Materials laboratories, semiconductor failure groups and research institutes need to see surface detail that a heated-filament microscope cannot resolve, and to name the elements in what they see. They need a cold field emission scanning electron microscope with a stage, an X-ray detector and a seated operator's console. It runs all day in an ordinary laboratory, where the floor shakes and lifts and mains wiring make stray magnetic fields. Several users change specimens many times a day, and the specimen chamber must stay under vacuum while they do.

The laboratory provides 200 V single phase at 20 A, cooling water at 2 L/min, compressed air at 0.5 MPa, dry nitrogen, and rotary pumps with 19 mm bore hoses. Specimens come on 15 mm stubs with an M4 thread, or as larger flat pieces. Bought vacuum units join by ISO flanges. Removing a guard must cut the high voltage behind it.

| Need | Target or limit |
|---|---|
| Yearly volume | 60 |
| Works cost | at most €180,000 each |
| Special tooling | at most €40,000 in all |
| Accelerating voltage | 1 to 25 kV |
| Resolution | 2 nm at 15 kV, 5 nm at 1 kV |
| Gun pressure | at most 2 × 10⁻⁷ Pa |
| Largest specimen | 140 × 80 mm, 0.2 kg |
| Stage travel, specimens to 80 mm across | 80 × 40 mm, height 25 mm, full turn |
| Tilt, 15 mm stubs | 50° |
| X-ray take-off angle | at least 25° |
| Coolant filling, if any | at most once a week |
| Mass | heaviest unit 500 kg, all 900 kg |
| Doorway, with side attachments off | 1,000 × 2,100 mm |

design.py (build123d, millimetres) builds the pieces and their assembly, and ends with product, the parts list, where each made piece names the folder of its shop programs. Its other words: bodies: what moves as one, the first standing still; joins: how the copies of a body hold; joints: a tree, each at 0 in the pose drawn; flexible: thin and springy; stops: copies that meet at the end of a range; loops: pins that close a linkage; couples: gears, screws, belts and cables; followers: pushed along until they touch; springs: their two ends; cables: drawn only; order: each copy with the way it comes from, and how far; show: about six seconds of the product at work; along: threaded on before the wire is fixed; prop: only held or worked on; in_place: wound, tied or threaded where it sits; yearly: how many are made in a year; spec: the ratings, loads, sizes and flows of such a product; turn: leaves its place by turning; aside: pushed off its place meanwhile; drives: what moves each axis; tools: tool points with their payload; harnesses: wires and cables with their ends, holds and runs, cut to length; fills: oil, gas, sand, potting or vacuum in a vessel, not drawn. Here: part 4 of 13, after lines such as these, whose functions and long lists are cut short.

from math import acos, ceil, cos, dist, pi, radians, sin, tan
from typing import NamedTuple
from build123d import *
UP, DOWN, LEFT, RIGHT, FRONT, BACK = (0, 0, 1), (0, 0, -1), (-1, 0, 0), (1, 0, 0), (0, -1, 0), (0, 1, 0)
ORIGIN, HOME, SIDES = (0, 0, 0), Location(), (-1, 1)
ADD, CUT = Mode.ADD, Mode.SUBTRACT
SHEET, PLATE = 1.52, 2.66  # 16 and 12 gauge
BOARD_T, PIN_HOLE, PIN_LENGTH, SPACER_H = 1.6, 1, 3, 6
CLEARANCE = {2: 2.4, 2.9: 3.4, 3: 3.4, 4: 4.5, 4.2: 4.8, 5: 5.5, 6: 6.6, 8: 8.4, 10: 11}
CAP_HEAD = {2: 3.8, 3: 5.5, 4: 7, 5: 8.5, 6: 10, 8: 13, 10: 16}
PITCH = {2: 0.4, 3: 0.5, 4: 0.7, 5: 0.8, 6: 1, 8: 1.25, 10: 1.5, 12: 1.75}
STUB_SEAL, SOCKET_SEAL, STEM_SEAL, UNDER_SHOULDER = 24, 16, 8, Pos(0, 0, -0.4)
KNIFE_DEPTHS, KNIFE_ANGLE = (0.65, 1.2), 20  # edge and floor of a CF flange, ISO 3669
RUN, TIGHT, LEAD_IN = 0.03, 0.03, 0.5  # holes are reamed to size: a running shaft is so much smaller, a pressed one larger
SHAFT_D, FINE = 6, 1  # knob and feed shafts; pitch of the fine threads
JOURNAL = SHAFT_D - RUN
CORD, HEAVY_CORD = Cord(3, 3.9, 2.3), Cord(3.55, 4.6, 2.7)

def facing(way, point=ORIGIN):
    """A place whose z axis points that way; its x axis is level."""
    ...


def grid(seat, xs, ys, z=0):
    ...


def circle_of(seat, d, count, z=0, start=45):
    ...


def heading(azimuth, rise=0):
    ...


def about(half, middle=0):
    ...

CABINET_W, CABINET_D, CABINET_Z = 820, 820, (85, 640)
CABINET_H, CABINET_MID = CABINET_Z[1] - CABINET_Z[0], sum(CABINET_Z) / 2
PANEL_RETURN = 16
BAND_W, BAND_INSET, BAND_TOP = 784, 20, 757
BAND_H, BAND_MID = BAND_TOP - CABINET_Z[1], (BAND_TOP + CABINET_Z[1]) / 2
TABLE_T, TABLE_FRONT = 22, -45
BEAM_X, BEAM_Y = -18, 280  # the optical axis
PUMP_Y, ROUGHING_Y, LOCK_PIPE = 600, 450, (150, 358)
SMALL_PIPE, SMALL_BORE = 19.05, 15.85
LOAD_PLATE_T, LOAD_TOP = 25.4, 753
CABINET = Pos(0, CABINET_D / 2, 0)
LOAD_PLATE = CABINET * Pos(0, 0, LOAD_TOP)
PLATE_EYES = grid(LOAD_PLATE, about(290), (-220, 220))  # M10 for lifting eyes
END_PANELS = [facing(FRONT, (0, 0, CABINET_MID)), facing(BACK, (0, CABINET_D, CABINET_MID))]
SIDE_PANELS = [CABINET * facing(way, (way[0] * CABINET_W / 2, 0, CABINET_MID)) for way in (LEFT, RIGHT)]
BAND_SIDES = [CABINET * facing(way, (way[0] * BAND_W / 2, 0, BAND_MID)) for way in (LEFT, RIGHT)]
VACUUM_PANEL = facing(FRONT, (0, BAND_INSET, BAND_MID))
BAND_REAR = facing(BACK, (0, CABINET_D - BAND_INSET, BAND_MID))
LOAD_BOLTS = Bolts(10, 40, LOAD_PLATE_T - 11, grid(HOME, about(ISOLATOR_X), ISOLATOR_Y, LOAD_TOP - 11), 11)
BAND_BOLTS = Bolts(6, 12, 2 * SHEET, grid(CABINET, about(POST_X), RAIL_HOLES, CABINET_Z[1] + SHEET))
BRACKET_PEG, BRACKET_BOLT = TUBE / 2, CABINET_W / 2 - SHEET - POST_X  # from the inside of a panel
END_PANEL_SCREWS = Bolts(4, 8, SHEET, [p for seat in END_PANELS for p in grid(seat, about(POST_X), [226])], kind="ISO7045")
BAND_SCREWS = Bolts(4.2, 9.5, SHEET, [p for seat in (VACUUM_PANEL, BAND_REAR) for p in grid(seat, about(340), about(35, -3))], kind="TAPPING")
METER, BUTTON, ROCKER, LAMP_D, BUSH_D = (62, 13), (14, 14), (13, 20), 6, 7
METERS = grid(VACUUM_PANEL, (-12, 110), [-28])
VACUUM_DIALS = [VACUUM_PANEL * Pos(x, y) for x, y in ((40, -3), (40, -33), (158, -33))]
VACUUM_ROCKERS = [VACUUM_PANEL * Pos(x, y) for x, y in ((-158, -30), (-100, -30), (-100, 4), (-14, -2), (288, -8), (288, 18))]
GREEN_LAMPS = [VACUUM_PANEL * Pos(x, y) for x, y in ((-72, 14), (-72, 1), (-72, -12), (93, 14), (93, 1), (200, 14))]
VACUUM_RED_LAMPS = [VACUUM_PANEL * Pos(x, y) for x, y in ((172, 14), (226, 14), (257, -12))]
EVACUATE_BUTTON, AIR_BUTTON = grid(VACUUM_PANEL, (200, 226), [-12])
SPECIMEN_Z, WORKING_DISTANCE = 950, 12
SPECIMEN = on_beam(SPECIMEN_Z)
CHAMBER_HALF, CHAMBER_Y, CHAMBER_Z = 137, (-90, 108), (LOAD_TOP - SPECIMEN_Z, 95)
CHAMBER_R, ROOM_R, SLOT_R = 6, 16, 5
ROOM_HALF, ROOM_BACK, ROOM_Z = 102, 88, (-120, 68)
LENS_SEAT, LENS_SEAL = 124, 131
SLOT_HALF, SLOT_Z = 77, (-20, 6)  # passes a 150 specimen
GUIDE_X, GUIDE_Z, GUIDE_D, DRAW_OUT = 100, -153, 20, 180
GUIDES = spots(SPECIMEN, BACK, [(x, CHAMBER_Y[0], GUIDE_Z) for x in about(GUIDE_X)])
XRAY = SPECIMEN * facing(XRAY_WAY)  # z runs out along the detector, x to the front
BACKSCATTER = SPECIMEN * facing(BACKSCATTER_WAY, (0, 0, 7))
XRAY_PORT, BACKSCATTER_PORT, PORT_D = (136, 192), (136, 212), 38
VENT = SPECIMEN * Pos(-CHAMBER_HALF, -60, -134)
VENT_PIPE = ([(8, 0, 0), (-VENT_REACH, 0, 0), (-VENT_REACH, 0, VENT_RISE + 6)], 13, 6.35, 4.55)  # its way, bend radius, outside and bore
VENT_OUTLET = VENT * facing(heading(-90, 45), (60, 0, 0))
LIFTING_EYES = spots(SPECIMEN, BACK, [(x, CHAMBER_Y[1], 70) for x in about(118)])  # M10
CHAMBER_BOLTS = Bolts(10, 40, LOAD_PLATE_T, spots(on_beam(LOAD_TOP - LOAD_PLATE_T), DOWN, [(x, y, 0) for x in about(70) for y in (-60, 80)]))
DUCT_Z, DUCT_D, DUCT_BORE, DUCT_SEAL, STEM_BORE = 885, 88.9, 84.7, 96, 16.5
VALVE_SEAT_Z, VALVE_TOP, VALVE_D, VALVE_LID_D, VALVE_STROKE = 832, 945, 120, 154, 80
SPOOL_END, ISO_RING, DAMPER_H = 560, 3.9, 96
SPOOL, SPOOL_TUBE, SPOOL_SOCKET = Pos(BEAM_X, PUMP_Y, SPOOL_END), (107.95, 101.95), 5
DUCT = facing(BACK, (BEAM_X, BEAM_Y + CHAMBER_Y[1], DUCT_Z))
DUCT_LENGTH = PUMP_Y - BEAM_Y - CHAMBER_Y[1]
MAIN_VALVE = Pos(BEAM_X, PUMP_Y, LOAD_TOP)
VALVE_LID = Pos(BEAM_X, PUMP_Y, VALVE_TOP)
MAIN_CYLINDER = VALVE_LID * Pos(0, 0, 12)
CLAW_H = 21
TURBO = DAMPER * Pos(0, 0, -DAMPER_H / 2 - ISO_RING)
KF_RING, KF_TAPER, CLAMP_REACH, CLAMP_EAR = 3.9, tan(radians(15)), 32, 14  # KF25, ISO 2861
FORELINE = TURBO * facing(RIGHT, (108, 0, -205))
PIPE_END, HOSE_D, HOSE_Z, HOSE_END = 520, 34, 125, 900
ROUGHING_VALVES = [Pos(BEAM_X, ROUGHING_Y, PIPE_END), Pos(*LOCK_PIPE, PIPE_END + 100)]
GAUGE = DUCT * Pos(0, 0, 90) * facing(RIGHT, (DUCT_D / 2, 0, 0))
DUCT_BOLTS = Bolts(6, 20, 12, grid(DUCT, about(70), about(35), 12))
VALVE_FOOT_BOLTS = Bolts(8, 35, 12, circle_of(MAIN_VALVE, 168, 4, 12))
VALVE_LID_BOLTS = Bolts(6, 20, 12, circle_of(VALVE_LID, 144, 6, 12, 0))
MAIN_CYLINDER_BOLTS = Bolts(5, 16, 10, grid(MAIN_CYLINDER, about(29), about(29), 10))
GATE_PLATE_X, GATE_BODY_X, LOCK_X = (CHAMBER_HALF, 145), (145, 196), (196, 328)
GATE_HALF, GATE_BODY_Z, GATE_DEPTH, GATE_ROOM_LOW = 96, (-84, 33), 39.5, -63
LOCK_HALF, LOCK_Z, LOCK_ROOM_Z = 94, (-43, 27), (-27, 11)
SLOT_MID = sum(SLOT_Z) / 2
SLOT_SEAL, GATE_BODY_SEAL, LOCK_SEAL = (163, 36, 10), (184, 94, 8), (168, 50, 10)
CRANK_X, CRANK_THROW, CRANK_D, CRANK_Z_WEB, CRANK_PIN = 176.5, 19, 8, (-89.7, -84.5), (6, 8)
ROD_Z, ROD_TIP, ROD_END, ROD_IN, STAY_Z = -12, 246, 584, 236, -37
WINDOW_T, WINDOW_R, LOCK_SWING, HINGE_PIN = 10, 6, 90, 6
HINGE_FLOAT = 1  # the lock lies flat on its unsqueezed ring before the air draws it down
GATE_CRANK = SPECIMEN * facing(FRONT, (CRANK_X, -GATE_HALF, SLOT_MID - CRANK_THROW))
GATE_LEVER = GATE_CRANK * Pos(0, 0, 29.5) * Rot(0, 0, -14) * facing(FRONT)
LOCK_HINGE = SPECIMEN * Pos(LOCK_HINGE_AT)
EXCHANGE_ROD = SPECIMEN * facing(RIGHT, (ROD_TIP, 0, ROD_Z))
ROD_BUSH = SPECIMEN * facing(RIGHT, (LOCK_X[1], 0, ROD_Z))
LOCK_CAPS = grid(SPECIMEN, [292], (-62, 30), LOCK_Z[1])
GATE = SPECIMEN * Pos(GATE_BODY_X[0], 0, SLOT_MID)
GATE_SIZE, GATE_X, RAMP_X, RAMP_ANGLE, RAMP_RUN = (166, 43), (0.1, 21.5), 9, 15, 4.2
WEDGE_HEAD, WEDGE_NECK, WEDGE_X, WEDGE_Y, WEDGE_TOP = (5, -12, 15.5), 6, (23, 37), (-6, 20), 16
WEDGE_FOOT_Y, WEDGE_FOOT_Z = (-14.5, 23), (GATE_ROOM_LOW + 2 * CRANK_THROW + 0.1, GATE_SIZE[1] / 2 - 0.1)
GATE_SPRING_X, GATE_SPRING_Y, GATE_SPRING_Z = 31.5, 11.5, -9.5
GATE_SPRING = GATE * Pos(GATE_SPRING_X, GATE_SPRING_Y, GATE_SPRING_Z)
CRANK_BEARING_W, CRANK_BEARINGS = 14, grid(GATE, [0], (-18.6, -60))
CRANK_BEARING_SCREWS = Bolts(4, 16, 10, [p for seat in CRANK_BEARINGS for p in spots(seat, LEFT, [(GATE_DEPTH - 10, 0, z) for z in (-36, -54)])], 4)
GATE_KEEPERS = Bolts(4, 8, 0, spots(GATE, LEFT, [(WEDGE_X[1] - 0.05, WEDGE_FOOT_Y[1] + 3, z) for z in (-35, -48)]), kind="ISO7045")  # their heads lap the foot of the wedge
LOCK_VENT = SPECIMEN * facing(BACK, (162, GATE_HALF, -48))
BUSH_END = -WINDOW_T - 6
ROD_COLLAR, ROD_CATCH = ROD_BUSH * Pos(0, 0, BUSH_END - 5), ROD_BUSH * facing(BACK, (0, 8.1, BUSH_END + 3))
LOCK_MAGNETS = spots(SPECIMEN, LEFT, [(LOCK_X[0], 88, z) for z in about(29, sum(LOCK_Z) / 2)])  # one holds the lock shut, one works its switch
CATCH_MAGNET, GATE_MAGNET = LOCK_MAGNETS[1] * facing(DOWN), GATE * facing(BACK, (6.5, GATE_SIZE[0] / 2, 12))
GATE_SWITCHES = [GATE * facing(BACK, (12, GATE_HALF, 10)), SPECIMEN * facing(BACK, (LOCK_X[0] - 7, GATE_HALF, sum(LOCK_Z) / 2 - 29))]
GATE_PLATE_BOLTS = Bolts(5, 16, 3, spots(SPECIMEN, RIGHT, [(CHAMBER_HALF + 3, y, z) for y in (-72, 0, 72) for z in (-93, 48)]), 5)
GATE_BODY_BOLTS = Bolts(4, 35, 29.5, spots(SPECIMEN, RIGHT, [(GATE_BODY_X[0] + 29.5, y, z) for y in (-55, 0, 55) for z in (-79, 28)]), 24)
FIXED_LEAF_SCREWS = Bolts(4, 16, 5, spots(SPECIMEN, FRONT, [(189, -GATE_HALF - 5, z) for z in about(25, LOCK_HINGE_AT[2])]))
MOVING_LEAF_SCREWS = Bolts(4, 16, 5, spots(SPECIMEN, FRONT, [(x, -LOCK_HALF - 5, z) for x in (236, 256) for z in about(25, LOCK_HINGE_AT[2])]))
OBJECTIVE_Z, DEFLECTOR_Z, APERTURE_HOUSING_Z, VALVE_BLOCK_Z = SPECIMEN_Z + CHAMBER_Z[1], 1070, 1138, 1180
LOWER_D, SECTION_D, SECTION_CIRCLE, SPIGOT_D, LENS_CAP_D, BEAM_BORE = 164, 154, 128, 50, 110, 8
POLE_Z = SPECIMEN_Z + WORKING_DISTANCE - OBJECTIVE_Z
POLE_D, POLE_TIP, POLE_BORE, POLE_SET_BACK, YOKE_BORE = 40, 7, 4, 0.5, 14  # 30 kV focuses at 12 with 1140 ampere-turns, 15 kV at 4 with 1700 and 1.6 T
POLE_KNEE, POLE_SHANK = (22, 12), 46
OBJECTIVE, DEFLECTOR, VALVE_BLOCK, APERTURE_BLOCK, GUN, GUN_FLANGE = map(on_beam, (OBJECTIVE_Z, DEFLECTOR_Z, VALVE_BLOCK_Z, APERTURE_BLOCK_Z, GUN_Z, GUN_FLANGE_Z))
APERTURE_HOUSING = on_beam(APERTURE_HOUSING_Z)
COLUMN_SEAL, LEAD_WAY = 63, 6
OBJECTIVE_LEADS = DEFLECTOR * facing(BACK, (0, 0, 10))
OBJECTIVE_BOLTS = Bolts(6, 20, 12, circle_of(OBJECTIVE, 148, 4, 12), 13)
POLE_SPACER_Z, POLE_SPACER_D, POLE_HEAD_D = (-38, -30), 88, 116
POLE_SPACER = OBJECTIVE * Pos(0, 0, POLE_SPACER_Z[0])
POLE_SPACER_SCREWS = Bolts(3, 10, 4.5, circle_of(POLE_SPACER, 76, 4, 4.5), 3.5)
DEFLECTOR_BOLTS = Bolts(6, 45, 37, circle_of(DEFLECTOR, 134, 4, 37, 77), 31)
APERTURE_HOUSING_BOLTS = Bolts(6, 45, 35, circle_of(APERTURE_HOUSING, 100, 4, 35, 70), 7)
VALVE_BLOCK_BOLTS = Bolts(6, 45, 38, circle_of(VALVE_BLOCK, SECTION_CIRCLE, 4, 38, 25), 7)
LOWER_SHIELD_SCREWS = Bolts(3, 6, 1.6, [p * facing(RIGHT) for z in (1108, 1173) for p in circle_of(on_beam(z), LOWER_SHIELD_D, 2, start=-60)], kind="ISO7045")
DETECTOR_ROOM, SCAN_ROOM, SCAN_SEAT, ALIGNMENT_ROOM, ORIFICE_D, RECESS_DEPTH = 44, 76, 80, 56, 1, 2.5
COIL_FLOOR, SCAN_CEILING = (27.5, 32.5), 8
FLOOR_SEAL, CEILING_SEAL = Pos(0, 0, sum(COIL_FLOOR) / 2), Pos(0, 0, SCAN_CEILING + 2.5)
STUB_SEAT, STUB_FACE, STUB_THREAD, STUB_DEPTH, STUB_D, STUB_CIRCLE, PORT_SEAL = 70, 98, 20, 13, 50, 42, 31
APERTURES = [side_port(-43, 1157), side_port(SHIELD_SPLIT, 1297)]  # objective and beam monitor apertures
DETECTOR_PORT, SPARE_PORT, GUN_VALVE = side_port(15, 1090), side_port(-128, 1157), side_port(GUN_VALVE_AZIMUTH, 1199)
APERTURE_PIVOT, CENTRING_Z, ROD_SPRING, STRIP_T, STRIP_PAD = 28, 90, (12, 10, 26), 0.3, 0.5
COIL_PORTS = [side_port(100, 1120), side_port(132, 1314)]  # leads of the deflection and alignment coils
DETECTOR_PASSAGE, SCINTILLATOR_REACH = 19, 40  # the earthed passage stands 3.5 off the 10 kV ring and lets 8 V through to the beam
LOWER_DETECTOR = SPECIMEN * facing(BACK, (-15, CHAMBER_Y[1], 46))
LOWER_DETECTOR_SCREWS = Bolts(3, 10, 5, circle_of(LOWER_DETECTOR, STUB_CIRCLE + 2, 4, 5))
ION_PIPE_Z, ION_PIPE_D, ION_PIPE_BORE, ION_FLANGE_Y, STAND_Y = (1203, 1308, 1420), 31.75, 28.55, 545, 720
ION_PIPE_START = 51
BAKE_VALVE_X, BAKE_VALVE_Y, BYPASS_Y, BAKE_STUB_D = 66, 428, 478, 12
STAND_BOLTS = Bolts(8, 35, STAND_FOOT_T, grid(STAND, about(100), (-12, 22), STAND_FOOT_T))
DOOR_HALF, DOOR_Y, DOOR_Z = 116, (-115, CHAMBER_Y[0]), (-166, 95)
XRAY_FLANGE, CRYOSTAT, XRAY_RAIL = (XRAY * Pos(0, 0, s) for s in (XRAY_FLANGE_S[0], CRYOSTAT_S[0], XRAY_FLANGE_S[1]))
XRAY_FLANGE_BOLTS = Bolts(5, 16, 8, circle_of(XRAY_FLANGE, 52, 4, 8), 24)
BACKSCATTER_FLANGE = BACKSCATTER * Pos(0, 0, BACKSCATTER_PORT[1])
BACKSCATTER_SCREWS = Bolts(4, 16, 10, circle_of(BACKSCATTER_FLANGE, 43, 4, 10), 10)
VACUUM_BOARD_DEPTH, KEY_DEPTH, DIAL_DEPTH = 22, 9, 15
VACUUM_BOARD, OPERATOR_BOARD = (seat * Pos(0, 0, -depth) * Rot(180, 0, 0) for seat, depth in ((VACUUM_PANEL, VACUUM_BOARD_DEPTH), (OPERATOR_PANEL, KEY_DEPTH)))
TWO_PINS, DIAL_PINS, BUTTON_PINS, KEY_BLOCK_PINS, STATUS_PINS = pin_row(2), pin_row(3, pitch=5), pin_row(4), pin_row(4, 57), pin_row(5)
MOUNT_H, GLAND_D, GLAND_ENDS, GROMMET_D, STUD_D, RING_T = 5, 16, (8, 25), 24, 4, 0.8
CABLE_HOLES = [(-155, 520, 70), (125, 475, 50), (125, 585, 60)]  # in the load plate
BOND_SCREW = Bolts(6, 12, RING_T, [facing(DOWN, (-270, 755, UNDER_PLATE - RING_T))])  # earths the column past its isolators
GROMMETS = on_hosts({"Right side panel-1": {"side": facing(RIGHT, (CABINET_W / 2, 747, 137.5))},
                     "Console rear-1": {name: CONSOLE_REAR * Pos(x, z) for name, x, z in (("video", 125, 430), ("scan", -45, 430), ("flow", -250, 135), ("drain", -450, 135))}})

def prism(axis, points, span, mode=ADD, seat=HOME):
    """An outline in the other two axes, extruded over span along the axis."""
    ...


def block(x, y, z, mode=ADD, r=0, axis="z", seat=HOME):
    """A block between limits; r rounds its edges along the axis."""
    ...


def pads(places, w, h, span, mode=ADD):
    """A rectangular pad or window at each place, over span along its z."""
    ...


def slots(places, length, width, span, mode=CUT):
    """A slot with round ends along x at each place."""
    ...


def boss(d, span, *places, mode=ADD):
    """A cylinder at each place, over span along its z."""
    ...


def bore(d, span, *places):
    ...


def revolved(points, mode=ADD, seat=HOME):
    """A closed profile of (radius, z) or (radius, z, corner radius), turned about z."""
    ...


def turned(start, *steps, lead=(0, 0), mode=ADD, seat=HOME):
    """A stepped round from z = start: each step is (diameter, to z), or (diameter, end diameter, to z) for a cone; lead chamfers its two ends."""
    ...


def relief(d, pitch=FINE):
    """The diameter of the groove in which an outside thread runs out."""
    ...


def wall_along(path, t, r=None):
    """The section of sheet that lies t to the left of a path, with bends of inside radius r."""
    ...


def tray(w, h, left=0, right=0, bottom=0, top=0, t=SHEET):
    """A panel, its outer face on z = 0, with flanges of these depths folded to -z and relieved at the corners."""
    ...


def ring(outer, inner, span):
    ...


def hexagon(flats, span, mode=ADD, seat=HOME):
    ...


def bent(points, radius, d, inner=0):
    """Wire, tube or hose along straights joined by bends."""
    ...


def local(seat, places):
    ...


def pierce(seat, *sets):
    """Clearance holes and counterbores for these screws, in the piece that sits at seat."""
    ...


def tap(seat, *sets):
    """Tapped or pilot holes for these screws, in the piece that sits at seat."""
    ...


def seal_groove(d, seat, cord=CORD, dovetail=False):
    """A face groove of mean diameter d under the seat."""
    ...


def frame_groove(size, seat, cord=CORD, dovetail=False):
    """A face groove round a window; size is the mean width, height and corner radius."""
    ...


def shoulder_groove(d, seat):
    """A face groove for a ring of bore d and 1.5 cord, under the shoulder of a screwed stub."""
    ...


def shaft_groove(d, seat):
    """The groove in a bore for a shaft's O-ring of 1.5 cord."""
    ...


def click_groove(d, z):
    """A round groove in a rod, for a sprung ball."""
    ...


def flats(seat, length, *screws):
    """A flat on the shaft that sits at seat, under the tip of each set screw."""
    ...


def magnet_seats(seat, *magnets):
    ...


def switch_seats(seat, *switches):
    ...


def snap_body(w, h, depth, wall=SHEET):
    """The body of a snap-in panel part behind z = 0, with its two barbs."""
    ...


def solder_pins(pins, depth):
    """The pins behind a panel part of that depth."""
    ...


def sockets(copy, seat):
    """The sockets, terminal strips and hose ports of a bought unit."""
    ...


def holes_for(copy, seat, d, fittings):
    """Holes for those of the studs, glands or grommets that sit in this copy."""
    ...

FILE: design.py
def make_load_plate():
    """The sprung mass that carries chamber, column and pumps."""
    with BuildPart() as part:
        block(about(320), (-340, 375), (-LOAD_PLATE_T, 0), r=20)
        bore(140, (-LOAD_PLATE_T, 0), Pos(BEAM_X, PUMP_Y - CABINET_D / 2))
        bore(32, (-LOAD_PLATE_T, 0), *local(CABINET, [Pos(BEAM_X, ROUGHING_Y), Pos(*LOCK_PIPE)]))
        pierce(LOAD_PLATE, LOAD_BOLTS, CHAMBER_BOLTS)
        tap(LOAD_PLATE, VALVE_FOOT_BOLTS, STAND_BOLTS, BOND_SCREW)
        bore(10, (-LOAD_PLATE_T, 0), *local(LOAD_PLATE, PLATE_EYES))
        for x, y, d in CABLE_HOLES:
            bore(d, (-LOAD_PLATE_T, 0), Pos(x, y - CABINET_D / 2))
    return part.part


def make_panel_bracket():
    # Holds a panel's lower edge: the wide slot drops over a bolt head, the narrow one is bolted to a side rail
    with BuildPart() as part:
        prism("x", wall_along([(0, 25), (0, 0), (BRACKET_BOLT + 11, 0)], SHEET), about(15))
        slots([Pos(0, BRACKET_PEG)], 15, CAP_HEAD[6] + 0.4, (0, SHEET))
        slots([Pos(0, BRACKET_BOLT)], 9, CLEARANCE[6], (0, SHEET))
    return part.part


def make_front_panel():
    with BuildPart() as part:
        tray(CABINET_W, CABINET_H, PANEL_RETURN, PANEL_RETURN, top=PANEL_RETURN)
        pierce(END_PANELS[0], END_PANEL_SCREWS)
    return part.part


def make_rear_panel():
    with BuildPart() as part:
        tray(CABINET_W, CABINET_H, PANEL_RETURN, PANEL_RETURN, top=PANEL_RETURN)
        block((-165, 145), (-CABINET_H / 2 - 20, -CABINET_H / 2 + 80), (-SHEET, 0), CUT, r=12)  # way out for hoses and cables
        pads(grid(HOME, range(-240, 241, 20), [150]), 6, 70, (-SHEET, 0), CUT)
        pierce(END_PANELS[1], END_PANEL_SCREWS)
    return part.part


def make_side_panel(side):
    """The right one has the notch for the cables to the console."""
    with BuildPart() as part:
        length = CABINET_D - 2 * PANEL_RETURN - 4
        tray(length, CABINET_H, bottom=30, top=68)
        if side > 0:
            block((length / 2 - 60, length / 2 + 20), (120, 185), (-SHEET, 0), CUT, r=10)
            holes_for("Right side panel-1", SIDE_PANELS[1], GROMMET_D, GROMMETS)
        pierce(SIDE_PANELS[side > 0], BAND_BOLTS)
    return part.part


def make_band_side():
    with BuildPart() as part:
        tray(CABINET_D - 2 * (BAND_INSET + SHEET), BAND_H, 65, 65, 50, 25)
        pierce(BAND_SIDES[0], BAND_BOLTS)
        tap(BAND_SIDES[0], BAND_SCREWS)
    return part.part


def make_band_rear():
    with BuildPart() as part:
        tray(BAND_W, BAND_H)
        pierce(BAND_REAR, BAND_SCREWS)
    return part.part


def make_vacuum_panel():
    with BuildPart() as part:
        tray(BAND_W, BAND_H)
        for size, places in ((METER, METERS), (ROCKER, VACUUM_ROCKERS), (BUTTON, [EVACUATE_BUTTON, AIR_BUTTON])):
            pads(local(VACUUM_PANEL, places), *size, (-SHEET, 0), CUT)
        bore(LAMP_D, (-SHEET, 0), *local(VACUUM_PANEL, GREEN_LAMPS + VACUUM_RED_LAMPS))
        bore(BUSH_D + 0.3, (-SHEET, 0), *local(VACUUM_PANEL, VACUUM_DIALS))
        pierce(VACUUM_PANEL, BAND_SCREWS)
    return part.part


def make_vacuum_board():
    """Soldered to the pins of the meters, switches and lamps of the control strip."""
    with BuildPart() as part:
        block((-172, 302), (-30, 48), (0, BOARD_T), r=2)
        for pins, places in ((TWO_PINS, METERS + VACUUM_ROCKERS + GREEN_LAMPS + VACUUM_RED_LAMPS), (DIAL_PINS, VACUUM_DIALS), (BUTTON_PINS, [EVACUATE_BUTTON, AIR_BUTTON])):
            bore(PIN_HOLE, about(2 * VACUUM_BOARD_DEPTH), *local(VACUUM_BOARD, [place * pin for place in places for pin in pins]))
    return part.part


def make_table_top():
    """Laminated board with a rounded nose; it slides in round the chamber without touching it."""
    with BuildPart() as part:
        front, back = TABLE_FRONT - BEAM_Y, CABINET_D - BEAM_Y
        prism("x", [(front, 0, 8), (back, 0), (back, TABLE_T), (front, TABLE_T, 12)], about(CABINET_W / 2, -BEAM_X))
        near, wide = CHAMBER_HALF + 5, 188
        half = [(near, DOOR_Y[1] - 5, 8), (near, 20, 8), (wide, 20, 8), (wide, back + 1)]
        prism("z", half + [(-p[0], *p[1:]) for p in half[::-1]], (0, TABLE_T), CUT)
    return part.part


def make_edgewise_meter():
    with BuildPart() as part:
        snap_body(*METER, VACUUM_BOARD_DEPTH)
        solder_pins(TWO_PINS, VACUUM_BOARD_DEPTH)
        prism("y", [(-33, 0), (33, 0), (33, 2), (0, 8, 90), (-33, 2)], about(8))
    return part.part


def make_push_button():
    with BuildPart() as part:
        snap_body(*BUTTON, VACUUM_BOARD_DEPTH)
        solder_pins(BUTTON_PINS, VACUUM_BOARD_DEPTH)
        block(about(9), about(9), (0, 2), r=1)
        block(about(7), about(7), (2, 6), r=2)
    return part.part


def make_rocker_switch():
    with BuildPart() as part:
        snap_body(*ROCKER, VACUUM_BOARD_DEPTH)
        solder_pins(TWO_PINS, VACUUM_BOARD_DEPTH)
        block(about(8), about(11.5), (0, 2), r=1)
        prism("x", [(-8, 2), (8, 2), (8, 7), (0, 4), (-8, 3)], about(5))
    return part.part


def make_lamp():
    with BuildPart() as part:
        turned(-VACUUM_BOARD_DEPTH, (LAMP_D - 0.2, -SHEET - 2), (LAMP_D - 0.2, LAMP_D + 0.7, -SHEET), (LAMP_D - 0.2, 0), (7.5, 1), (5, 3, 3.5))
        solder_pins(TWO_PINS, VACUUM_BOARD_DEPTH)
    return part.part


def make_potentiometer(wall=SHEET, depth=DIAL_DEPTH):
    """Its M7 bush passes through the panel, whose face is z = 0."""
    with BuildPart() as part:
        turned(-depth, (17, -wall), (BUSH_D, 3), (6, 13))
        solder_pins(DIAL_PINS, depth)
    return part.part


def make_knob(d, high):
    with BuildPart() as part:
        revolved([(0, 13), (3, 13), (3, 3.5), (6.2, 3.5), (6.2, 1), (d / 2, 1), (d / 2 - 0.6, high, 1), (0, high)])
    return part.part


# ---------------------------------------------------------------- Chamber and pumping line

def make_chamber():
    """Milled from solid low-carbon steel, which screens the beam; nickel plated inside."""
    with BuildPart() as part:
        block(about(CHAMBER_HALF), CHAMBER_Y, CHAMBER_Z, r=CHAMBER_R)
        block(about(ROOM_HALF), (CHAMBER_Y[0], ROOM_BACK), ROOM_Z, CUT, r=ROOM_R, axis="y")
        bore(LENS_SEAT, (ROOM_Z[1], CHAMBER_Z[1]))
        seal_groove(LENS_SEAL, Pos(0, 0, CHAMBER_Z[1]))
        block((ROOM_HALF - 1, CHAMBER_HALF), about(SLOT_HALF), SLOT_Z, CUT, r=SLOT_R, axis="x")
        frame_groove(SLOT_SEAL, facing(RIGHT, (CHAMBER_HALF, 0, SLOT_MID)), HEAVY_CORD)
        xray, backscatter, duct, detector, vent = local(SPECIMEN, [XRAY, BACKSCATTER, DUCT, LOWER_DETECTOR, VENT])
        turned(90, (24, XRAY_PORT[0]), (PORT_D, 200), mode=CUT, seat=xray)
        turned(90, (24, BACKSCATTER_PORT[0]), (PORT_D, 200), mode=CUT, seat=backscatter)
        bore(82, (-21, 0), duct)
        seal_groove(DUCT_SEAL, duct, HEAVY_CORD)
        bore(20, (-21, 0), detector)
        seal_groove(PORT_SEAL, detector)
        turned(0, (6.4, 8), (5.5, 63), mode=CUT, seat=vent * facing(RIGHT))
        bore(5, (-3, 24), *local(SPECIMEN, [VENT_OUTLET]))
        bore(10, (-20, 0), *local(SPECIMEN, LIFTING_EYES))
        bore(GUIDE_D + 4, (0, CHAMBER_Y[1] - CHAMBER_Y[0]), *local(SPECIMEN, GUIDES))
        tap(SPECIMEN, CHAMBER_BOLTS, OBJECTIVE_BOLTS, DUCT_BOLTS, GATE_PLATE_BOLTS, LOWER_DETECTOR_SCREWS)
    return part.part


def make_x_ray_port():
    with BuildPart() as part:
        start, end = XRAY_PORT
        turned(start - end, (PORT_D - 0.1, -14), (64, 0), lead=(LEAD_IN, 0))
        bore(24, (start - end, 0))
        seal_groove(PORT_SEAL, HOME)
        tap(XRAY_FLANGE, XRAY_FLANGE_BOLTS)
    return part.part


def make_backscatter_port():
    with BuildPart() as part:
        start, end = BACKSCATTER_PORT
        turned(start - end, (PORT_D - 0.1, -12), (54, 0), lead=(LEAD_IN, 0))
        bore(24, (start - end, 0))
        seal_groove(PORT_SEAL, HOME)
        tap(BACKSCATTER_FLANGE, BACKSCATTER_SCREWS)
    return part.part


def make_vent_pipe():
    """Lets dry nitrogen from the vent valve into the chamber."""
    with BuildPart() as part:
        bent(*VENT_PIPE)
    return part.part


def make_vent_valve():
    with BuildPart() as part:
        turned(0, (11, 4), (15, 36), (7, 46), (10, 6, 72))
        bore(6.35, (0, 6))
    return part.part


def make_pump_duct():
    with BuildPart() as part:
        ring(DUCT_D, DUCT_BORE, (4, DUCT_LENGTH))
        bore(VALVE_D, (0, VALVE_TOP - LOAD_TOP), *local(DUCT, [MAIN_VALVE]))
        branches = [facing(DOWN, (BEAM_X, ROUGHING_Y, DUCT_Z)), facing(RIGHT, (BEAM_X, BYPASS_Y, DUCT_Z)), GAUGE * Pos(0, 0, -DUCT_D / 2)]
        bore(SMALL_PIPE, (20, DUCT_D), *local(DUCT, branches))
    return part.part


def make_duct_flange():
    with BuildPart() as part:
        block(about(80), about(55), (0, 12), r=10)
        turned(0, (DUCT_BORE, 4), (DUCT_D, 12), mode=CUT)
        pierce(DUCT, DUCT_BOLTS)
    return part.part


def make_main_valve_body():
    with BuildPart() as part:
        top, seat = VALVE_TOP - LOAD_TOP, VALVE_SEAT_Z - LOAD_TOP
        turned(0, (186, 12), (VALVE_D, top - 12), (VALVE_LID_D, top))
        turned(0, (108, SPOOL_SOCKET), (90, seat), (110, top), mode=CUT)
        bore(DUCT_BORE, (0, VALVE_D), facing(FRONT, (0, 0, DUCT_Z - LOAD_TOP)))
        seal_groove(LENS_SEAL, Pos(0, 0, top))
        pierce(MAIN_VALVE, VALVE_FOOT_BOLTS)
        tap(MAIN_VALVE, VALVE_LID_BOLTS)
    return part.part


def make_pump_spool():
    with BuildPart() as part:
        ring(*SPOOL_TUBE, (12 - SPOOL_SOCKET, LOAD_TOP + SPOOL_SOCKET - SPOOL_END))
    return part.part


def make_spool_flange():
    """ISO-K 100 weld flange, with the groove for the claws."""
    with BuildPart() as part:
        boss(130, (0, 12))
        turned(0, (102.2, 12 - SPOOL_SOCKET), (108, 12), mode=CUT)
        revolved([(57.5, 10), (62.5, 10), (62.5, 12), (57.5, 12)], CUT)
    return part.part


def make_main_valve_lid():
    with BuildPart() as part:
        boss(VALVE_LID_D, (0, 12))
        turned(0, (STEM_BORE, 12), lead=(LEAD_IN, LEAD_IN), mode=CUT)
        shaft_groove(16, Pos(0, 0, 6))
        pierce(VALVE_LID, VALVE_LID_BOLTS)
        tap(VALVE_LID, MAIN_CYLINDER_BOLTS)
    return part.part


def make_main_valve_disc():
    with BuildPart() as part:
        turned(0, (107, 8), (30, 24), lead=(LEAD_IN, LEAD_IN))
        seal_groove(DUCT_SEAL, facing(DOWN), HEAVY_CORD, dovetail=True)
        bore(10, (10, 24))
    return part.part


def make_main_cylinder():
    with BuildPart() as part:
        block(about(36), about(36), (0, 10), r=6)
        boss(60, (10, VALVE_STROKE + 36))
        turned(0, (16.1, 12), (50, VALVE_STROKE + 24), mode=CUT)
        pierce(MAIN_CYLINDER, MAIN_CYLINDER_BOLTS)
        sockets("Main cylinder-1", MAIN_CYLINDER)
    return part.part


def make_main_cylinder_rod():
    with BuildPart() as part:
        piston = VALVE_TOP + 24 - VALVE_SEAT_Z
        turned(14, (10, 24), (16, piston), (49.8, piston + 12))
    return part.part


def make_centring_ring():
    """ISO 100 centring ring with its O-ring."""
    with BuildPart() as part:
        turned(-ISO_RING / 2 - 2, (101.7, -ISO_RING / 2), (122, ISO_RING / 2), (101.7, ISO_RING / 2 + 2))
        bore(98, about(5))
    return part.part


def make_pump_damper():
    """A bellows between two ISO-K 100 flanges."""
    with BuildPart() as part:
        end = DAMPER_H / 2
        half = [(51, end), (65, end), (65, end - 12), (62.5, end - 12), (62.5, end - 10), (57.5, end - 10), (57.5, end - 12), (54, end - 12), (54, 18)]
        folds = [(51 + 8 * (k % 2), 3 * k - 18) for k in range(13)]  # under the jacket
        revolved(half + [(r + 1, z) for r, z in folds[::-1]] + [(r, -z) for r, z in half[::-1]] + folds)
    return part.part


def make_damper_band():
    """Worm-drive band round the jacket."""
    with BuildPart() as part:
        ring(137.6, 136, about(5))
        block((68.4, 77), about(9), about(5), r=2, axis="y")
        hexagon(7, (9, 15), seat=facing(BACK, (73, 0, 0)))
    return part.part


def make_damper_jacket():
    with BuildPart() as part:
        revolved([(54, -24), (68, -24, 13), (68, 24, 13), (54, 24), (54, 19), (63, 19, 6), (63, -19, 6), (54, -19)])
    return part.part


def make_claw(hole):
    """One jaw of a double claw; its lip lies in the groove of the ISO-K flange."""
    with BuildPart() as part:
        back = ISO_RING / 2 + 12
        prism("y", [(9, 2), (9, CLAW_H), (-14, CLAW_H), (-18.2, back + 3), (-18.2, back - 2), (-14.5, back - 2), (-14.5, back + 0.2), (-10.5, back + 0.2), (-10.5, 2)], about(9))
        bore(hole, (0, CLAW_H))
    return part.part


def kf_flange(seat):
    """A KF25 flange and its neck under the seat, with the recess for the centring ring."""
    turned(-20, (28, -3 - 6 * KF_TAPER), (28, 40, -3), (40, 0), seat=seat)
    turned(-20, (22, -2.5), (26.2, 0), mode=CUT, seat=seat)


def make_turbo_pump():
    with BuildPart() as part:
        revolved([(51, 0), (65, 0), (65, -12), (62.5, -12), (62.5, -10), (57.5, -10), (57.5, -34), (75, -48), (75, -165), (87, -165), (87, -235, 3), (60, -235), (60, -252), (0, -252), (0, -30), (51, -30)])
        revolved([(86.4, -177), (87.4, -176), (87.4, -178)], CUT)
        for head in circle_of(HOME, 163, 8, -165, 22.5) + circle_of(facing(DOWN), 148, 4, 235):
            boss(10, (0, 6), head)
            hexagon(5, (2.5, 6), CUT, head)
        kf_flange(*local(TURBO, [FORELINE * Pos(0, 0, -KF_RING)]))
        sockets("Turbo pump-1", TURBO)
    return part.part


def make_foreline_valve():
    """Air-operated angle valve, KF25 to a hose tail."""
    with BuildPart() as part:
        kf_flange(facing(DOWN))
        turned(20, (42, 55), (33, 57), (36, 66))
        hexagon(43, (22, 50))
        boss(SMALL_PIPE, (0, 55), facing(FRONT, (0, 0, 36)))
        bore(SMALL_BORE, (0, 55), facing(FRONT, (0, 0, 36)))
        bore(22, (0, 46))
        sockets("Foreline valve-1", FORELINE)
    return part.part


def make_foreline_ring():
    """KF25 centring ring with its O-ring, squeezed from 5 to 3.9."""
    with BuildPart() as part:
        turned(-KF_RING / 2 - 2, (26, -KF_RING / 2), (39, KF_RING / 2), (26, KF_RING / 2 + 2))
        bore(24, about(5))
    return part.part


def make_foreline_clamp(jaw=False):
    """A half of the hinged KF25 clamp; the wing bolt in the jaw draws it shut."""
    with BuildPart() as part:
        flank = [(r, 4.9 + (20 - r) * KF_TAPER) for r in (15.5, 22.2)]
        revolved([*flank, *[(r, -z) for r, z in flank[::-1]], (15.5, -8), (27, -8), (27, 8), (15.5, 8)])
        block((23, CLAMP_REACH + 6), (1, CLAMP_EAR), about(6))
        block(about(CLAMP_REACH + 6), (-27, 1), about(8), CUT)
        block((-CLAMP_REACH - 4, -25), (0, 6), about(7), r=2)
        bolt = facing(BACK, (CLAMP_REACH, 0, 0))
        if jaw:
            turned(-CLAMP_EAR, (5, CLAMP_EAR), (10, 8, CLAMP_EAR + 6.5), (5, CLAMP_EAR + 10), seat=bolt)
            for side in SIDES:
                prism("z", [(CLAMP_REACH + side * x, CLAMP_EAR + y, *r) for x, y, *r in ((3, 1), (12.5, 8, 2), (12.5, 13, 2), (8, 13, 2), (3, 6))], about(1))
        else:
            bore(5, (0, CLAMP_EAR), bolt)
    return part.part


def make_roughing_pipe():
    with BuildPart() as part:
        ring(SMALL_PIPE, SMALL_BORE, (0, DUCT_Z - DUCT_BORE / 2 + 2 - PIPE_END))
    return part.part


def make_airlock_pipe():
    with BuildPart() as part:
        ring(SMALL_PIPE, SMALL_BORE, (0, SPECIMEN_Z + GATE_BODY_Z[0] + 6 - ROUGHING_VALVES[1].position.Z))
    return part.part


def make_roughing_valve():
    """In-line valve with a compression socket above and a hose tail below."""
    with BuildPart() as part:
        turned(-95, (SMALL_PIPE, -65), (40, -5), (30, 15))
        boss(36, (0, 70), facing(FRONT, (0, 0, -35)))
        turned(-95, (SMALL_BORE, 0), (SMALL_PIPE, 15), mode=CUT)
        sockets("Roughing valve-1", ROUGHING_VALVES[0])
    return part.part


def make_vacuum_hose(start, x):
    """Thick rubber hose from a tail at start, down and out at the back to a rotary pump."""
    with BuildPart() as part:
        drop, run = HOSE_Z - start.position.Z, HOSE_END - start.position.Y
        shift = x - start.position.X
        bent([ORIGIN, *([(0, 0, -55), (shift, 0, -160)] if shift else []), (shift, 0, drop), (shift, run, drop)], 60, HOSE_D, SMALL_PIPE)
    return part.part


def make_penning_gauge():
    with BuildPart() as part:
        turned(-4, (SMALL_PIPE, 12), (34, 18), (50, 45), (20, 52))
        bore(SMALL_BORE, (-4, 36))
    return part.part


# ---------------------------------------------------------------- Airlock

def make_gate_plate():
    """The gate seals on its outer face, pressed by the air in the lock."""
    with BuildPart() as part:
        block(GATE_PLATE_X, (-GATE_HALF, 102), (-102, 60), r=4, axis="x")
        block(GATE_PLATE_X, about(SLOT_HALF), SLOT_Z, CUT, r=SLOT_R, axis="x")
        frame_groove(SLOT_SEAL, facing(RIGHT, (GATE_PLATE_X[1], 0, SLOT_MID)), HEAVY_CORD, dovetail=True)
        frame_groove(GATE_BODY_SEAL, facing(RIGHT, (GATE_PLATE_X[1], 0, sum(GATE_BODY_Z) / 2)))
        pierce(SPECIMEN, GATE_PLATE_BOLTS)
        tap(SPECIMEN, GATE_BODY_BOLTS)
    return part.part

def make_gate_body():
    """The roof of its room stops the gate; the back wall bears the wedge, and a ledge guides it."""
    with BuildPart() as part:
        block(GATE_BODY_X, about(GATE_HALF), GATE_BODY_Z, r=3, axis="x")
        way, crank, pipe = local(SPECIMEN, [GATE, GATE_CRANK, Pos(*LOCK_PIPE, SPECIMEN_Z + GATE_BODY_Z[0])])
        block((0, GATE_DEPTH), about(GATE_SIZE[0] / 2 + 0.2), (GATE_ROOM_LOW, GATE_SIZE[1] / 2), CUT, r=5, axis="x", seat=way)
        block((WEDGE_X[1] - 0.05, GATE_DEPTH), (WEDGE_FOOT_Y[1] + 0.1, WEDGE_FOOT_Y[1] + 10), (-53, -14), r=2, axis="x", seat=way)
        block(GATE_BODY_X, about(SLOT_HALF), SLOT_Z, CUT, r=SLOT_R, axis="x")
        frame_groove(LOCK_SEAL, facing(RIGHT, (GATE_BODY_X[1], 0, sum(LOCK_Z) / 2)), HEAVY_CORD, dovetail=True)
        bore(CRANK_D + 0.2, (-14, 0), crank)
        shaft_groove(CRANK_D, crank * Pos(0, 0, -3.5))
        turned(0, (SMALL_PIPE, 6), (8, 28), mode=CUT, seat=pipe)
        turned(-14, (3, -9), (6, 0), mode=CUT, seat=local(SPECIMEN, [LOCK_VENT])[0])
        shoulder_groove(STEM_SEAL, *local(SPECIMEN, [LOCK_VENT]))
        magnet_seats(SPECIMEN, CATCH_MAGNET)
        switch_seats(SPECIMEN, *GATE_SWITCHES)
        pierce(SPECIMEN, GATE_BODY_BOLTS)
        tap(SPECIMEN, FIXED_LEAF_SCREWS, GATE_KEEPERS, CRANK_BEARING_SCREWS)
    return part.part


def wedge_head(back, play=0, run=0):
    """The leaning head of the wedge with its neck, as far as x = back; with play and run, the channel in which it slides."""
    (thick, low, high), (c, s, _) = WEDGE_HEAD, heading(RAMP_ANGLE)
    thick, low, high = thick + play, low - run - play, high + play
    head = [(RAMP_X + u * c + v * s, v * c - u * s) for u, v in ((thick, low), (0, low), (0, high), (thick, high))]
    under, over = ([(back, z), (RAMP_X + (thick + z * s) / c, z)] for z in (-WEDGE_NECK - 3 * play - run, WEDGE_NECK + 3 * play))
    return [(*under[0], 0), *[(round(x, 3), round(z, 3), 0.3 if play else 0.5) for x, z in (under[1], *head, over[1])], (*over[0], 0)]


def make_gate():
    """The head of the wedge slides in the channel along its back; the spring under the lug keeps it drawn back until the roof stops it."""
    with BuildPart() as part:
        half, high = (size / 2 for size in GATE_SIZE)
        block(GATE_X, about(half), about(high), r=5, axis="x")
        block((GATE_X[1], WEDGE_X[1] - 1.5), about(7, GATE_SPRING_Y), (GATE_SPRING_Z + ROD_SPRING[2], high))
        prism("y", wedge_head(GATE_X[1], 0.1, RAMP_RUN), about(half), CUT)
        block((6, GATE_X[1]), about(3.6, WEDGE_Y[0] - 2.9), (-18.5, 14), CUT, r=3.4, axis="x")  # for the crank's web
        magnet_seats(GATE, GATE_MAGNET)
    return part.part


def make_gate_wedge():
    # The crank pin works in the slot in its side, in line with the middle of the gate: 640 N squeeze the ring with 1.1 kN
    with BuildPart() as part:
        low, high = WEDGE_FOOT_Z
        prism("y", [(WEDGE_X[1], low), (GATE_DEPTH, low), (GATE_DEPTH, high, 1), (WEDGE_X[1], high)], WEDGE_FOOT_Y)
        block(WEDGE_X, WEDGE_Y, (low, WEDGE_TOP))
        prism("y", wedge_head(WEDGE_X[0]), WEDGE_Y)
        block((0, WEDGE_X[1] - 1), (WEDGE_Y[0], WEDGE_Y[0] + CRANK_PIN[1]), about(CRANK_PIN[0] / 2 + 0.02), CUT, r=2.9, axis="y")
        bore(ROD_SPRING[0] + 0.5, (0, 35), *local(GATE, [GATE_SPRING]))
    return part.part


def make_crank_bearing():
    # Stands on the floor of the gate's room; the rebate of the inner one guides the foot of the wedge
    with BuildPart() as part:
        half = CRANK_BEARING_W / 2
        block((GATE_DEPTH - CRANK_BEARING_W, GATE_DEPTH), about(half), (GATE_ROOM_LOW, SLOT_Z[0] - SLOT_MID))
        block((WEDGE_X[1] - 0.05, GATE_DEPTH), (half - 3, half), (GATE_ROOM_LOW, 0), CUT)
        bore(CRANK_D, about(half, -GATE_HALF), *local(GATE, [GATE_CRANK]))
        pierce(CRANK_BEARINGS[0], CRANK_BEARING_SCREWS)
    return part.part


def make_gate_crank():
    """Half a turn from dead centre to dead centre opens the gate."""
    with BuildPart() as part:
        back, front = CRANK_Z_WEB
        turned(front, (CRANK_D - RUN, 34), lead=(0, LEAD_IN))
        with BuildSketch(Plane.XY.offset(back)):
            with Locations((0, CRANK_THROW / 2)):
                SlotCenterToCenter(CRANK_THROW, 10, rotation=90)
        extrude(amount=front - back)
        boss(CRANK_PIN[0], (back - CRANK_PIN[1], back), Pos(0, CRANK_THROW))
        flats(GATE_CRANK, 4, GATE_LEVER * Pos(0, 0, 7.5))
    return part.part


def make_gate_knob():
    with BuildPart() as part:
        turned(0.2, (10.5, 5.5), (18, 22), (36, 38), (36, 33, 39.5))
        turned(0.2, (CRANK_D, 34.5), (CRANK_D - 0.2, 35.5), mode=CUT)
        bore(6, (0, 20), *local(GATE_CRANK, [GATE_LEVER]))
        bore(28, (38.5, 39.5))
    return part.part


def make_gate_lever():
    """Its threaded tip locks the knob on the crank."""
    with BuildPart() as part:
        turned(3.5, (6, 30), (9, 14, 48), (14, 11, 74), (11, 6, 77), lead=(0.7, 0))
    return part.part


def make_airlock_box():
    with BuildPart() as part:
        block(LOCK_X, about(LOCK_HALF), LOCK_Z, r=3, axis="x")
        block(LOCK_X, about(79), LOCK_ROOM_Z, CUT, r=10, axis="x")
        block((LOCK_X[1] - WINDOW_T, LOCK_X[1]), about(85), about(24, sum(LOCK_Z) / 2), CUT, r=WINDOW_R, axis="x")
        bore(5, (-14, 0), facing(RIGHT, (LOCK_X[1], 0, STAY_Z)))
        for seat in local(SPECIMEN, LOCK_CAPS):
            turned(-17, (3, -10), (10, 0), mode=CUT, seat=seat)
            shoulder_groove(SOCKET_SEAL, seat)
        magnet_seats(SPECIMEN, *LOCK_MAGNETS)
        tap(SPECIMEN, MOVING_LEAF_SCREWS)
    return part.part


def make_airlock_window():
    with BuildPart() as part:
        block(about(84.3), about(23.5), (-WINDOW_T, 0), r=WINDOW_R)
        bore(12, (-WINDOW_T, 0), Pos(0, ROD_Z - sum(LOCK_Z) / 2))
    return part.part


def make_rod_bush():
    """Its ball catch holds the rod back against the air pressure."""
    with BuildPart() as part:
        turned(BUSH_END, (11.95, 0), (20, 9), lead=(LEAD_IN, LEAD_IN))
        bore(SHAFT_D, (BUSH_END, 9))
        shaft_groove(SHAFT_D, Pos(0, 0, 4))
        bore(4, (-7, 0), *local(ROD_BUSH, [ROD_CATCH]))
    return part.part


def make_exchange_rod():
    """Its M4 tip takes the specimen holder; a collar keeps it from being pulled out."""
    with BuildPart() as part:
        turned(0, (4, 3.7), (relief(4, PITCH[4]), 5), (JOURNAL, ROD_END - ROD_TIP), lead=(LEAD_IN, 0.7))
        click_groove(SHAFT_D, local(EXCHANGE_ROD, [ROD_CATCH])[0].position.Z)
    return part.part


def make_rod_ball():
    with BuildPart() as part:
        Sphere(12)
        bore(6, (-12, 0))
        bore(24, (-13, -11))
    return part.part


def make_rod_stay():
    """Guards the drawn-out rod against knocks."""
    with BuildPart() as part:
        turned(-12, (5, 245), lead=(LEAD_IN, LEAD_IN))
    return part.part


def make_port_cap():
    """Shuts a gauge or purge port of the lock."""
    with BuildPart() as part:
        turned(-8, (10, -2), (relief(10), 0), (22, 12), (27, 19), (27, 24, 21), lead=(0.7, 0))
    return part.part


def make_lock_vent_valve():
    # Airs the lock; its coil is fed through the gate's switch, so it stays shut while the gate is open
    with BuildPart() as part:
        turned(-6, (6, 0), (16, 8), (19, 30))
        bore(2, (-6, 5))
        bore(2, (0, 8), facing(FRONT, (0, 0, 4)))
    return part.part


def make_fixed_hinge_leaf():
    with BuildPart() as part:
        prism("z", [(-30, 14), (-30, 9), (-18, 9), (-18, 4), (-6, -7.5, 4), (11, -7.5), (11, -4), (6, 7, 6), (-8, 9, 10), (-14, 14)], about(34))  # the nose stops the swing
        for z in ((-24, -5), (5, 24)):
            block((-19, 12), (-8, 9), z, CUT)
            block((-16, 24), (9, 14), z, CUT, r=5, axis="y")
        bore(HINGE_PIN - TIGHT, about(34))
        pierce(LOCK_HINGE, FIXED_LEAF_SCREWS)
    return part.part


def make_moving_hinge_leaf():
    with BuildPart() as part:
        prism("z", [(-7, -7, 6), (7, -7, 4), (16, 6), (16, 11), (54, 11), (54, 16), (4, 16), (-7, 6, 5)], about(34))
        for z in ((-50, -23.8), about(5.2), (23.8, 50)):
            block((-8, 17), (-8, 11), z, CUT)
            block((-20, 4), (11, 16), z, CUT, r=3.5, axis="y")
        slots([Pos(-HINGE_FLOAT / 2, 0)], HINGE_PIN + RUN + HINGE_FLOAT, HINGE_PIN + RUN, about(34))
        pierce(LOCK_HINGE, MOVING_LEAF_SCREWS)
    return part.part


# ---------------------------------------------------------------- Column

def recess(z):
    """In the top of a section: it centres the spigot of the next one."""
    turned(z - RECESS_DEPTH, (SPIGOT_D, z), lead=(0, LEAD_IN), mode=CUT)


def column_joint(z):
    recess(z)
    seal_groove(COLUMN_SEAL, Pos(0, 0, z))


def stub_seats(seat, ports, passage, past=0):
    """Spot face, M20 x 1 thread and passage to the beam, or so far past it, for each port stub."""
    for port in local(seat, ports):
        turned(-STUB_FACE - past, (passage, STUB_SEAT - STUB_FACE - STUB_DEPTH), (STUB_THREAD, STUB_SEAT - STUB_FACE), (31, 0), mode=CUT, seat=port)
        shoulder_groove(STUB_SEAL, port * Pos(0, 0, STUB_SEAT - STUB_FACE))


def socket_seat(seat, port):
    """Spot face and thread for a coil socket, and the way of its leads into the coils' room."""
    place, floor = local(seat, [port])[0] * Pos(0, 0, -STUB_FACE), STUB_SEAT - STUB_DEPTH
    turned(floor, (STUB_THREAD, STUB_SEAT), (29, STUB_FACE), mode=CUT, seat=place)
    bore(10, (26, floor), place * Pos(0, 4))


def pipe_socket(seat, pipe, passage):
    turned(0, (passage, ION_PIPE_START), (ION_PIPE_D, 90), mode=CUT, seat=local(seat, [pipe])[0])


def knife_edge(wall, tip, seat):
    """The gasket recess of a CF flange under the seat, by the diameters of its wall and knife tip."""
    edge, floor = KNIFE_DEPTHS
    root = tip / 2 + (floor - edge) / tan(radians(KNIFE_ANGLE))
    revolved([(0, 0), (wall / 2, 0), (wall / 2, -floor), (root, -floor), (tip / 2, -edge), (tip / 2 - 0.2, -floor), (0, -floor)], CUT, seat)


def make_objective_yoke():
    with BuildPart() as part:
        top, (low, high) = DEFLECTOR_Z - OBJECTIVE_Z, POLE_SPACER_Z
        revolved([(YOKE_BORE / 2, POLE_Z), (10, POLE_Z), (LENS_SEAT / 2 - 0.02, -33), (LENS_SEAT / 2 - 0.02, 0), (LOWER_D / 2, 0), (LOWER_D / 2, top),
                  (POLE_HEAD_D / 2, top), (POLE_HEAD_D / 2, top - 12), (54, top - 12), (54, high), (POLE_SPACER_D / 2, high), (POLE_SPACER_D / 2, low), (27, low),
                  (27, -60), (YOKE_BORE / 2, POLE_Z + 1.5)])
        pierce(OBJECTIVE, OBJECTIVE_BOLTS)
        tap(OBJECTIVE, DEFLECTOR_BOLTS, POLE_SPACER_SCREWS)
    return part.part


def make_pole_spacer():
    # Non-magnetic: centres the inner pole and seals the coil's room from the vacuum
    with BuildPart() as part:
        high = POLE_SPACER_Z[1] - POLE_SPACER_Z[0]
        turned(0, (POLE_SPACER_D - RUN, high), lead=(LEAD_IN, 0))
        turned(0, (POLE_D, high), lead=(0, LEAD_IN), mode=CUT)
        shaft_groove(POLE_D, Pos(0, 0, high / 2))
        seal_groove(COLUMN_SEAL, facing(DOWN))
        pierce(POLE_SPACER, POLE_SPACER_SCREWS)
    return part.part


def make_objective_pole():
    """Inner pole: a full cone carries the flux to the gap, which opens toward the specimen. Its head centres the column."""
    with BuildPart() as part:
        top, tip = DEFLECTOR_Z - OBJECTIVE_Z, POLE_Z + POLE_SET_BACK
        knee, above = POLE_KNEE
        turned(tip, (POLE_TIP, knee, POLE_Z + above), (knee, POLE_D - RUN, -43), (POLE_D - RUN, -28), (POLE_SHANK, top - 12), (POLE_HEAD_D - RUN, top))
        turned(tip, (POLE_BORE, -63), (10, -28), (14, top - 12), (20, top), mode=CUT)
        column_joint(top)
        bore(LEAD_WAY, (top - 12, top), Pos(0, 47))
    return part.part


def make_objective_coil():
    with BuildPart() as part:
        ring(105, POLE_SHANK + 0.2, (0, 40))
    return part.part


def make_deflector_housing():
    """Its floor parts the upper detector's vacuum from the air round the scan coils."""
    with BuildPart() as part:
        top = APERTURE_HOUSING_Z - DEFLECTOR_Z
        turned(-2, (SPIGOT_D - RUN, 0), (LOWER_D, top))
        turned(-2, (DETECTOR_ROOM, COIL_FLOOR[0]), (BEAM_BORE, COIL_FLOOR[1]), (SCAN_ROOM, top - RECESS_DEPTH), (SCAN_SEAT, top), lead=(0, LEAD_IN), mode=CUT)
        shaft_groove(BEAM_BORE, FLOOR_SEAL)
        stub_seats(DEFLECTOR, [DETECTOR_PORT], DETECTOR_PASSAGE)
        socket_seat(DEFLECTOR, COIL_PORTS[0])
        bore(LEAD_WAY, (0, 14), Pos(0, 47))
        bore(LEAD_WAY, (44, LOWER_D / 2), *local(DEFLECTOR, [OBJECTIVE_LEADS]))
        pierce(DEFLECTOR, DEFLECTOR_BOLTS)
        tap(DEFLECTOR, APERTURE_HOUSING_BOLTS, LOWER_SHIELD_SCREWS)
    return part.part


def make_aperture_housing():
    # Closes the scan coils' room, seals on the top of their liner and takes the objective aperture
    with BuildPart() as part:
        top = VALVE_BLOCK_Z - APERTURE_HOUSING_Z
        turned(-2, (SCAN_SEAT - RUN, 0), (LOWER_D, top))
        turned(-2, (SCAN_ROOM - 8, SCAN_CEILING), (BEAM_BORE, top), mode=CUT)
        shaft_groove(BEAM_BORE, CEILING_SEAL)
        column_joint(top)
        stub_seats(APERTURE_HOUSING, [APERTURES[0], SPARE_PORT], 12, 14)
        pierce(APERTURE_HOUSING, APERTURE_HOUSING_BOLTS)
        tap(APERTURE_HOUSING, VALVE_BLOCK_BOLTS, LOWER_SHIELD_SCREWS)
    return part.part
